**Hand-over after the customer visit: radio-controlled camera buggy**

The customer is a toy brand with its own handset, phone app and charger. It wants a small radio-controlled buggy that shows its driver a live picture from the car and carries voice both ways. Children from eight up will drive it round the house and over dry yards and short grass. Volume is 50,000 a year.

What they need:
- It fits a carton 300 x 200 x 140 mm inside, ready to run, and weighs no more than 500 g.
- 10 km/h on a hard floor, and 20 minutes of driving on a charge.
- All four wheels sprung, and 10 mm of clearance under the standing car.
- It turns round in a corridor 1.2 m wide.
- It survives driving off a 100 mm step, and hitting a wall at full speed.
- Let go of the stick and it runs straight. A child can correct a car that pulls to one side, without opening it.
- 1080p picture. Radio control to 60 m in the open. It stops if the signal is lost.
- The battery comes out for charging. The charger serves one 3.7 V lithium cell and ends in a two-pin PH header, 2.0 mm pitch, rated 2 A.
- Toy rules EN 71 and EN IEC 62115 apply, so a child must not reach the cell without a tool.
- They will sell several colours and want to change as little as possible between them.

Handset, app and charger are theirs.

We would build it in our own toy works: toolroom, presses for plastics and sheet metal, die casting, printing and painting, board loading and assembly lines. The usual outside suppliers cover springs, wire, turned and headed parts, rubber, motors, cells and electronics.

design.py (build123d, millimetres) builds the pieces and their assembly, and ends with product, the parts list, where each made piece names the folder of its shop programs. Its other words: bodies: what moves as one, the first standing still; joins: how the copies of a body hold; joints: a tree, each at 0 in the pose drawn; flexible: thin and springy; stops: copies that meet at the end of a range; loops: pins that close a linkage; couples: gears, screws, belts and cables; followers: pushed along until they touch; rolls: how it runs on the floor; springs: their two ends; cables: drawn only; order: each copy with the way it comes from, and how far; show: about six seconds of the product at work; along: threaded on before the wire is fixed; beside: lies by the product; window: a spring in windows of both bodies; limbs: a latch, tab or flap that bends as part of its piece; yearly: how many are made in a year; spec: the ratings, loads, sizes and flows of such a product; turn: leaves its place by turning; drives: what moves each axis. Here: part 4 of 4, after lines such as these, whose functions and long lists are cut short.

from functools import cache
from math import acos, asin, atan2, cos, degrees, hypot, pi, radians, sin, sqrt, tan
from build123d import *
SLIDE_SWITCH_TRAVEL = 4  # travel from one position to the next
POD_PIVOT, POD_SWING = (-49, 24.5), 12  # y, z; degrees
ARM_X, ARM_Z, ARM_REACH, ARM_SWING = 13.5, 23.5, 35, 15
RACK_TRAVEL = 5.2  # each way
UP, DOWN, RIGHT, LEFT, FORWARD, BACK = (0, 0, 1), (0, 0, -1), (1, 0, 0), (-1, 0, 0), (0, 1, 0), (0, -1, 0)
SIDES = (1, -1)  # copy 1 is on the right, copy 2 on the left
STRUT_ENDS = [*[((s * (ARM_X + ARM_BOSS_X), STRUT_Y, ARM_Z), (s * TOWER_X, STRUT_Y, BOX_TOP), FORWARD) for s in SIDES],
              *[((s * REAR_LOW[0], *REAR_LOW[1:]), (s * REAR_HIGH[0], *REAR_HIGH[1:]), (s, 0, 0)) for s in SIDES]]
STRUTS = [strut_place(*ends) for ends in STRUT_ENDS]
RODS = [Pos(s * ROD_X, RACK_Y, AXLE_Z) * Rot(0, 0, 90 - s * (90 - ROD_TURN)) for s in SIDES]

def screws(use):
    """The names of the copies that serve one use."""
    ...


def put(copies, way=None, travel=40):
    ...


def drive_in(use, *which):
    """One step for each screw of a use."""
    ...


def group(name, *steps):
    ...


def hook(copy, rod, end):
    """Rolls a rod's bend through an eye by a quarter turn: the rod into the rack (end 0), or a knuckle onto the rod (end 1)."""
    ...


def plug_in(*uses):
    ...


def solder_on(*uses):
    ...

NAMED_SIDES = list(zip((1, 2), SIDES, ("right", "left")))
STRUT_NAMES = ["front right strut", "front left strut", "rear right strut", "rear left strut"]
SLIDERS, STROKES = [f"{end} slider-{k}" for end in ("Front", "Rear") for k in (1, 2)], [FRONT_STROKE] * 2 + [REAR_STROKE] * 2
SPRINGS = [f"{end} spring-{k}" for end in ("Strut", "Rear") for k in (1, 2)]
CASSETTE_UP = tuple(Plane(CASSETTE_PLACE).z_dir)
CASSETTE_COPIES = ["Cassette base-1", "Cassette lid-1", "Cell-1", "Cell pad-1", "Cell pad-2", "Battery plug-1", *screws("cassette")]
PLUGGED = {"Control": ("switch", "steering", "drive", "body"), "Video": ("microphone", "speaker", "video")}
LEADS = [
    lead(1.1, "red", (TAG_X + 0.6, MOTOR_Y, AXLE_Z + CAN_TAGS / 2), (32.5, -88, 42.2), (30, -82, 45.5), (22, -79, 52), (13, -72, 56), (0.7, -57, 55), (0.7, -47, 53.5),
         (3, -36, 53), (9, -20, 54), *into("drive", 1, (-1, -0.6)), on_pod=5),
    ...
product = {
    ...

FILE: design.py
    # Rear axle: 1.6 mN m at best efficiency and 8.5 at 3.3 A, through 9.9:1 at 81%; at the cell's 2 A limit the pulsed bridge drives 1.95 A through the standing motor.
    # Rack: 0.7 mN m rated and 2.25 at 1.2 A, through 5.5:1 at 81% on a pinion of R 2.25. Lock takes 3.1 N rolling, 3.6 standing, and 2.25 to hold; 1.2 A needs 2.75 V of the rail.
    "drives": [
        {"joint": "rear axle", "by": ["Drive motor-1", "Drive motor shaft-1"], "rated": 0.013, "peak": 0.04, "speed": 7000},
        {"joint": "steering", "by": ["Steering motor-1", "Steering motor shaft-1"], "rated": 1.39, "peak": 4.4, "speed": 100},
    ],
    # Rails: cell, 3.7 V, 9 A at most, through a 2 A resettable fuse and the power switch (3 A, XH plug), which cuts everything. 3.0 V at 20 mA for receiver and controller.
    #   Running takes 1.7 A: drive 1, video 0.6, steering 0.1 (pulsed to 1.2 A in the motor for 0.15 s, then to 0.5 A, which is 0.5 W; let go, its bridge coasts).
    #   The controller ramps the motors' pulses and reads their current on shunt R3 each millisecond. It holds them to 1.35 A together, steering first, so the cell
    #   never gives more than its plug's 2 A, and the rail (0.23 ohm from the cell) stays over 3.2 V, or 2.9 on a cell near its end.
    #   After 2 s at that limit it cuts the drive until the throttle is let go. It brakes to a stand before it reverses.
    #   On the video board, by the body's lead (PH plugs): a step-up converter gives 3.8 V from 2 V or more, and regulators 3.3 V at 0.45 A, 2.8 V and 1.5 V.
    # Drive motor: bridge U4 (4 A, with dead time and thermal cut-out), a pair over the pod's pivot, XH plug. Steering motor: bridge U5, a pair through the deck's front, PH plug.
    # Camera: the module's parallel port, flat cable. Microphone: amplifier U5 of the video board, a plugged pair. Speaker: its bridge U6, a plugged pair. There is no holding brake, encoder or fan.
    "cables": LEADS,
    "rolls": {"along": FORWARD, "wheels": [["rear axle", "Tyre-1", "Tyre-2"], ["right wheel", "Tyre-3"], ["left wheel", "Tyre-4"]], "driven_by": "rear axle"},
    "beside": [*CASSETTE_COPIES, *screws("cassette ears")],
    "order": [
        put("Chassis-1"), put("Trim lever-1", DOWN), put("Trim cam-1", UP), *drive_in("trim"), put("Centring spring-1", UP), *drive_in("centring spring"),
        put(["Switch body-1", "Switch lever-1"], UP),
        group("linkage", put("Rack-1"), *[hook(f"{piece}-{k}", RODS[k - 1], end) for k in (1, 2) for end, piece in enumerate(("Steering rod", "Knuckle"))]), put("@linkage", UP),
        *[put(f"{name.title()} arm-1", DOWN) for _, _, name in NAMED_SIDES], put("Skid plate-1", DOWN), *drive_in("skid plate"),
        put("Carrier-1", UP), put("Carrier-2", UP), *drive_in("carriers"),
        group("steering", put("Steering box-1"), put("Steering gear-1", DOWN), put("Gear pin-2", FORWARD),
              group("steering motor", put(["Steering motor-1", "Steering motor shaft-1"]), put("Steering pinion-1", FORWARD)), put("@steering motor", UP)),
        put("@steering", UP), put("Steering lid-1", UP), *drive_in("steering lid"),
        group("receiver", put("Control board-1"), put("Battery socket-1", DOWN), *solder_on(*PLUGGED["Control"])), put("@receiver", UP), *drive_in("control board"),
        group("pod", put("Left pod-1"), put("Gear pin-1", RIGHT), put("Axle bush-3", RIGHT),
              group("axle", put("Rear axle-1"), put("Axle gear-1", LEFT, 70)), put("@axle", RIGHT, 90), put("Compound gear-1", RIGHT),
              group("drive motor", put("Motor plate-1"), put(["Drive motor-1", "Drive motor shaft-1"], RIGHT), put("Motor pinion-1", LEFT)), put("@drive motor", RIGHT, 70),
              put("Right pod-1", RIGHT, 70), *drive_in("pod"), *drive_in("motor plate"), put("Motor cap-1", RIGHT), *drive_in("motor cap"),
              put("Rear guard-1", BACK), *drive_in("guard"), put("Pivot pin-1", RIGHT, 50),
              *[put(f"{piece}-{k}", (s, 0, 0)) for piece in ("Axle bush", "Wheel driver") for k, s, _ in NAMED_SIDES]),
        put("@pod", DOWN, 50), put("Pivot plate-1", DOWN), *drive_in("pivot plate"), *plug_in(*PLUGGED["Control"]), put("Deck-1", UP), *drive_in("deck"),
        *[step for k, (name, place, (*_, eye)) in enumerate(zip(STRUT_NAMES, STRUTS, STRUT_ENDS)) for step in (
            group(name, put(f"Strut body-{k + 1}"), *[put(copy, tuple(-Plane(place).z_dir)) for copy in (SPRINGS[k], SLIDERS[k])], *drive_in("strut stops", k),
                  *[put(f"Pivot ball-{2 * k - 3 + end}", tuple(Plane(place).y_dir), 15) for end in (0, 1) if k > 1]),
            put(f"@{name}", eye, 20))],
        *drive_in("front struts"), *drive_in("rear struts"),
        group("body", put("Cab-1"), put("Aerial-1", DOWN, 70), put([f"Speaker {part}-1" for part in ("basket", "cone", "gasket", "terminals")], DOWN, 70), put("Body-1", UP, 70), *drive_in("bonnet"),
              group("camera", put("Camera base-1"), put(["Camera module-1", "Camera lens-1"], UP),
                    group("camera cover", put("Camera cover-1"), put([f"Microphone {part}-1" for part in ("can", "cloth", "board", "terminals")], DOWN)), put("@camera cover", UP)),
              put("@camera", UP), *drive_in("camera"), group("video", put("Video board-1"), *solder_on(*PLUGGED["Video"])), put("@video", DOWN, 70), *drive_in("video board"),
              *plug_in(*PLUGGED["Video"]), put("Wing-1", UP), *drive_in("wing")),
        put("Frame-1", UP, 60), put("@body", UP, 60), *drive_in("ears"),
        *[step for k, rim in enumerate(("Rear rim-1", "Rear rim-2", "Front rim-1", "Front rim-2")) for step in (
            group(f"wheel {k + 1}", put(rim), put(f"Tyre-{k + 1}", (SIDES[k % 2], 0, 0))), put(f"@wheel {k + 1}", (SIDES[k % 2], 0, 0)))],
        *drive_in("rear wheels"), *[put(f"Stub axle-{k}", (s, 0, 0)) for k, s, _ in NAMED_SIDES],
        group("cassette", put("Cassette base-1"), *[put(copy, CASSETTE_UP) for copy in ("Cell pad-1", "Cell-1", "Cell pad-2", "Battery plug-1", "Cassette lid-1")], *drive_in("cassette")),
        put("@cassette", UP), put(screws("cassette ears"), UP),
    ],
    "show": [
        {"move": {"power switch": SLIDE_SWITCH_TRAVEL, "steering": 0, "right arm": 0, "left arm": 0}, "seconds": 0.4},
        {"move": {"steering": RACK_TRAVEL}, "seconds": 0.6}, {"move": {"steering": -RACK_TRAVEL}, "seconds": 0.9}, {"move": {"steering": 0}, "seconds": 0.5},
        {"move": {"rear axle": 360, "right arm": ARM_SWING}, "seconds": 1.2},
        {"move": {"rear axle": 540, "right arm": 0, "left arm": ARM_SWING}, "seconds": 0.8},
        {"move": {"rear axle": 720, "left arm": 0, "pod swing": POD_SWING}, "seconds": 0.8},
        {"move": {"rear axle": 900, "pod swing": 0}, "seconds": 0.8},
    ],
    "spec": {"grams": 430, "volts": 3.7, "run_hours": 0.33},
}
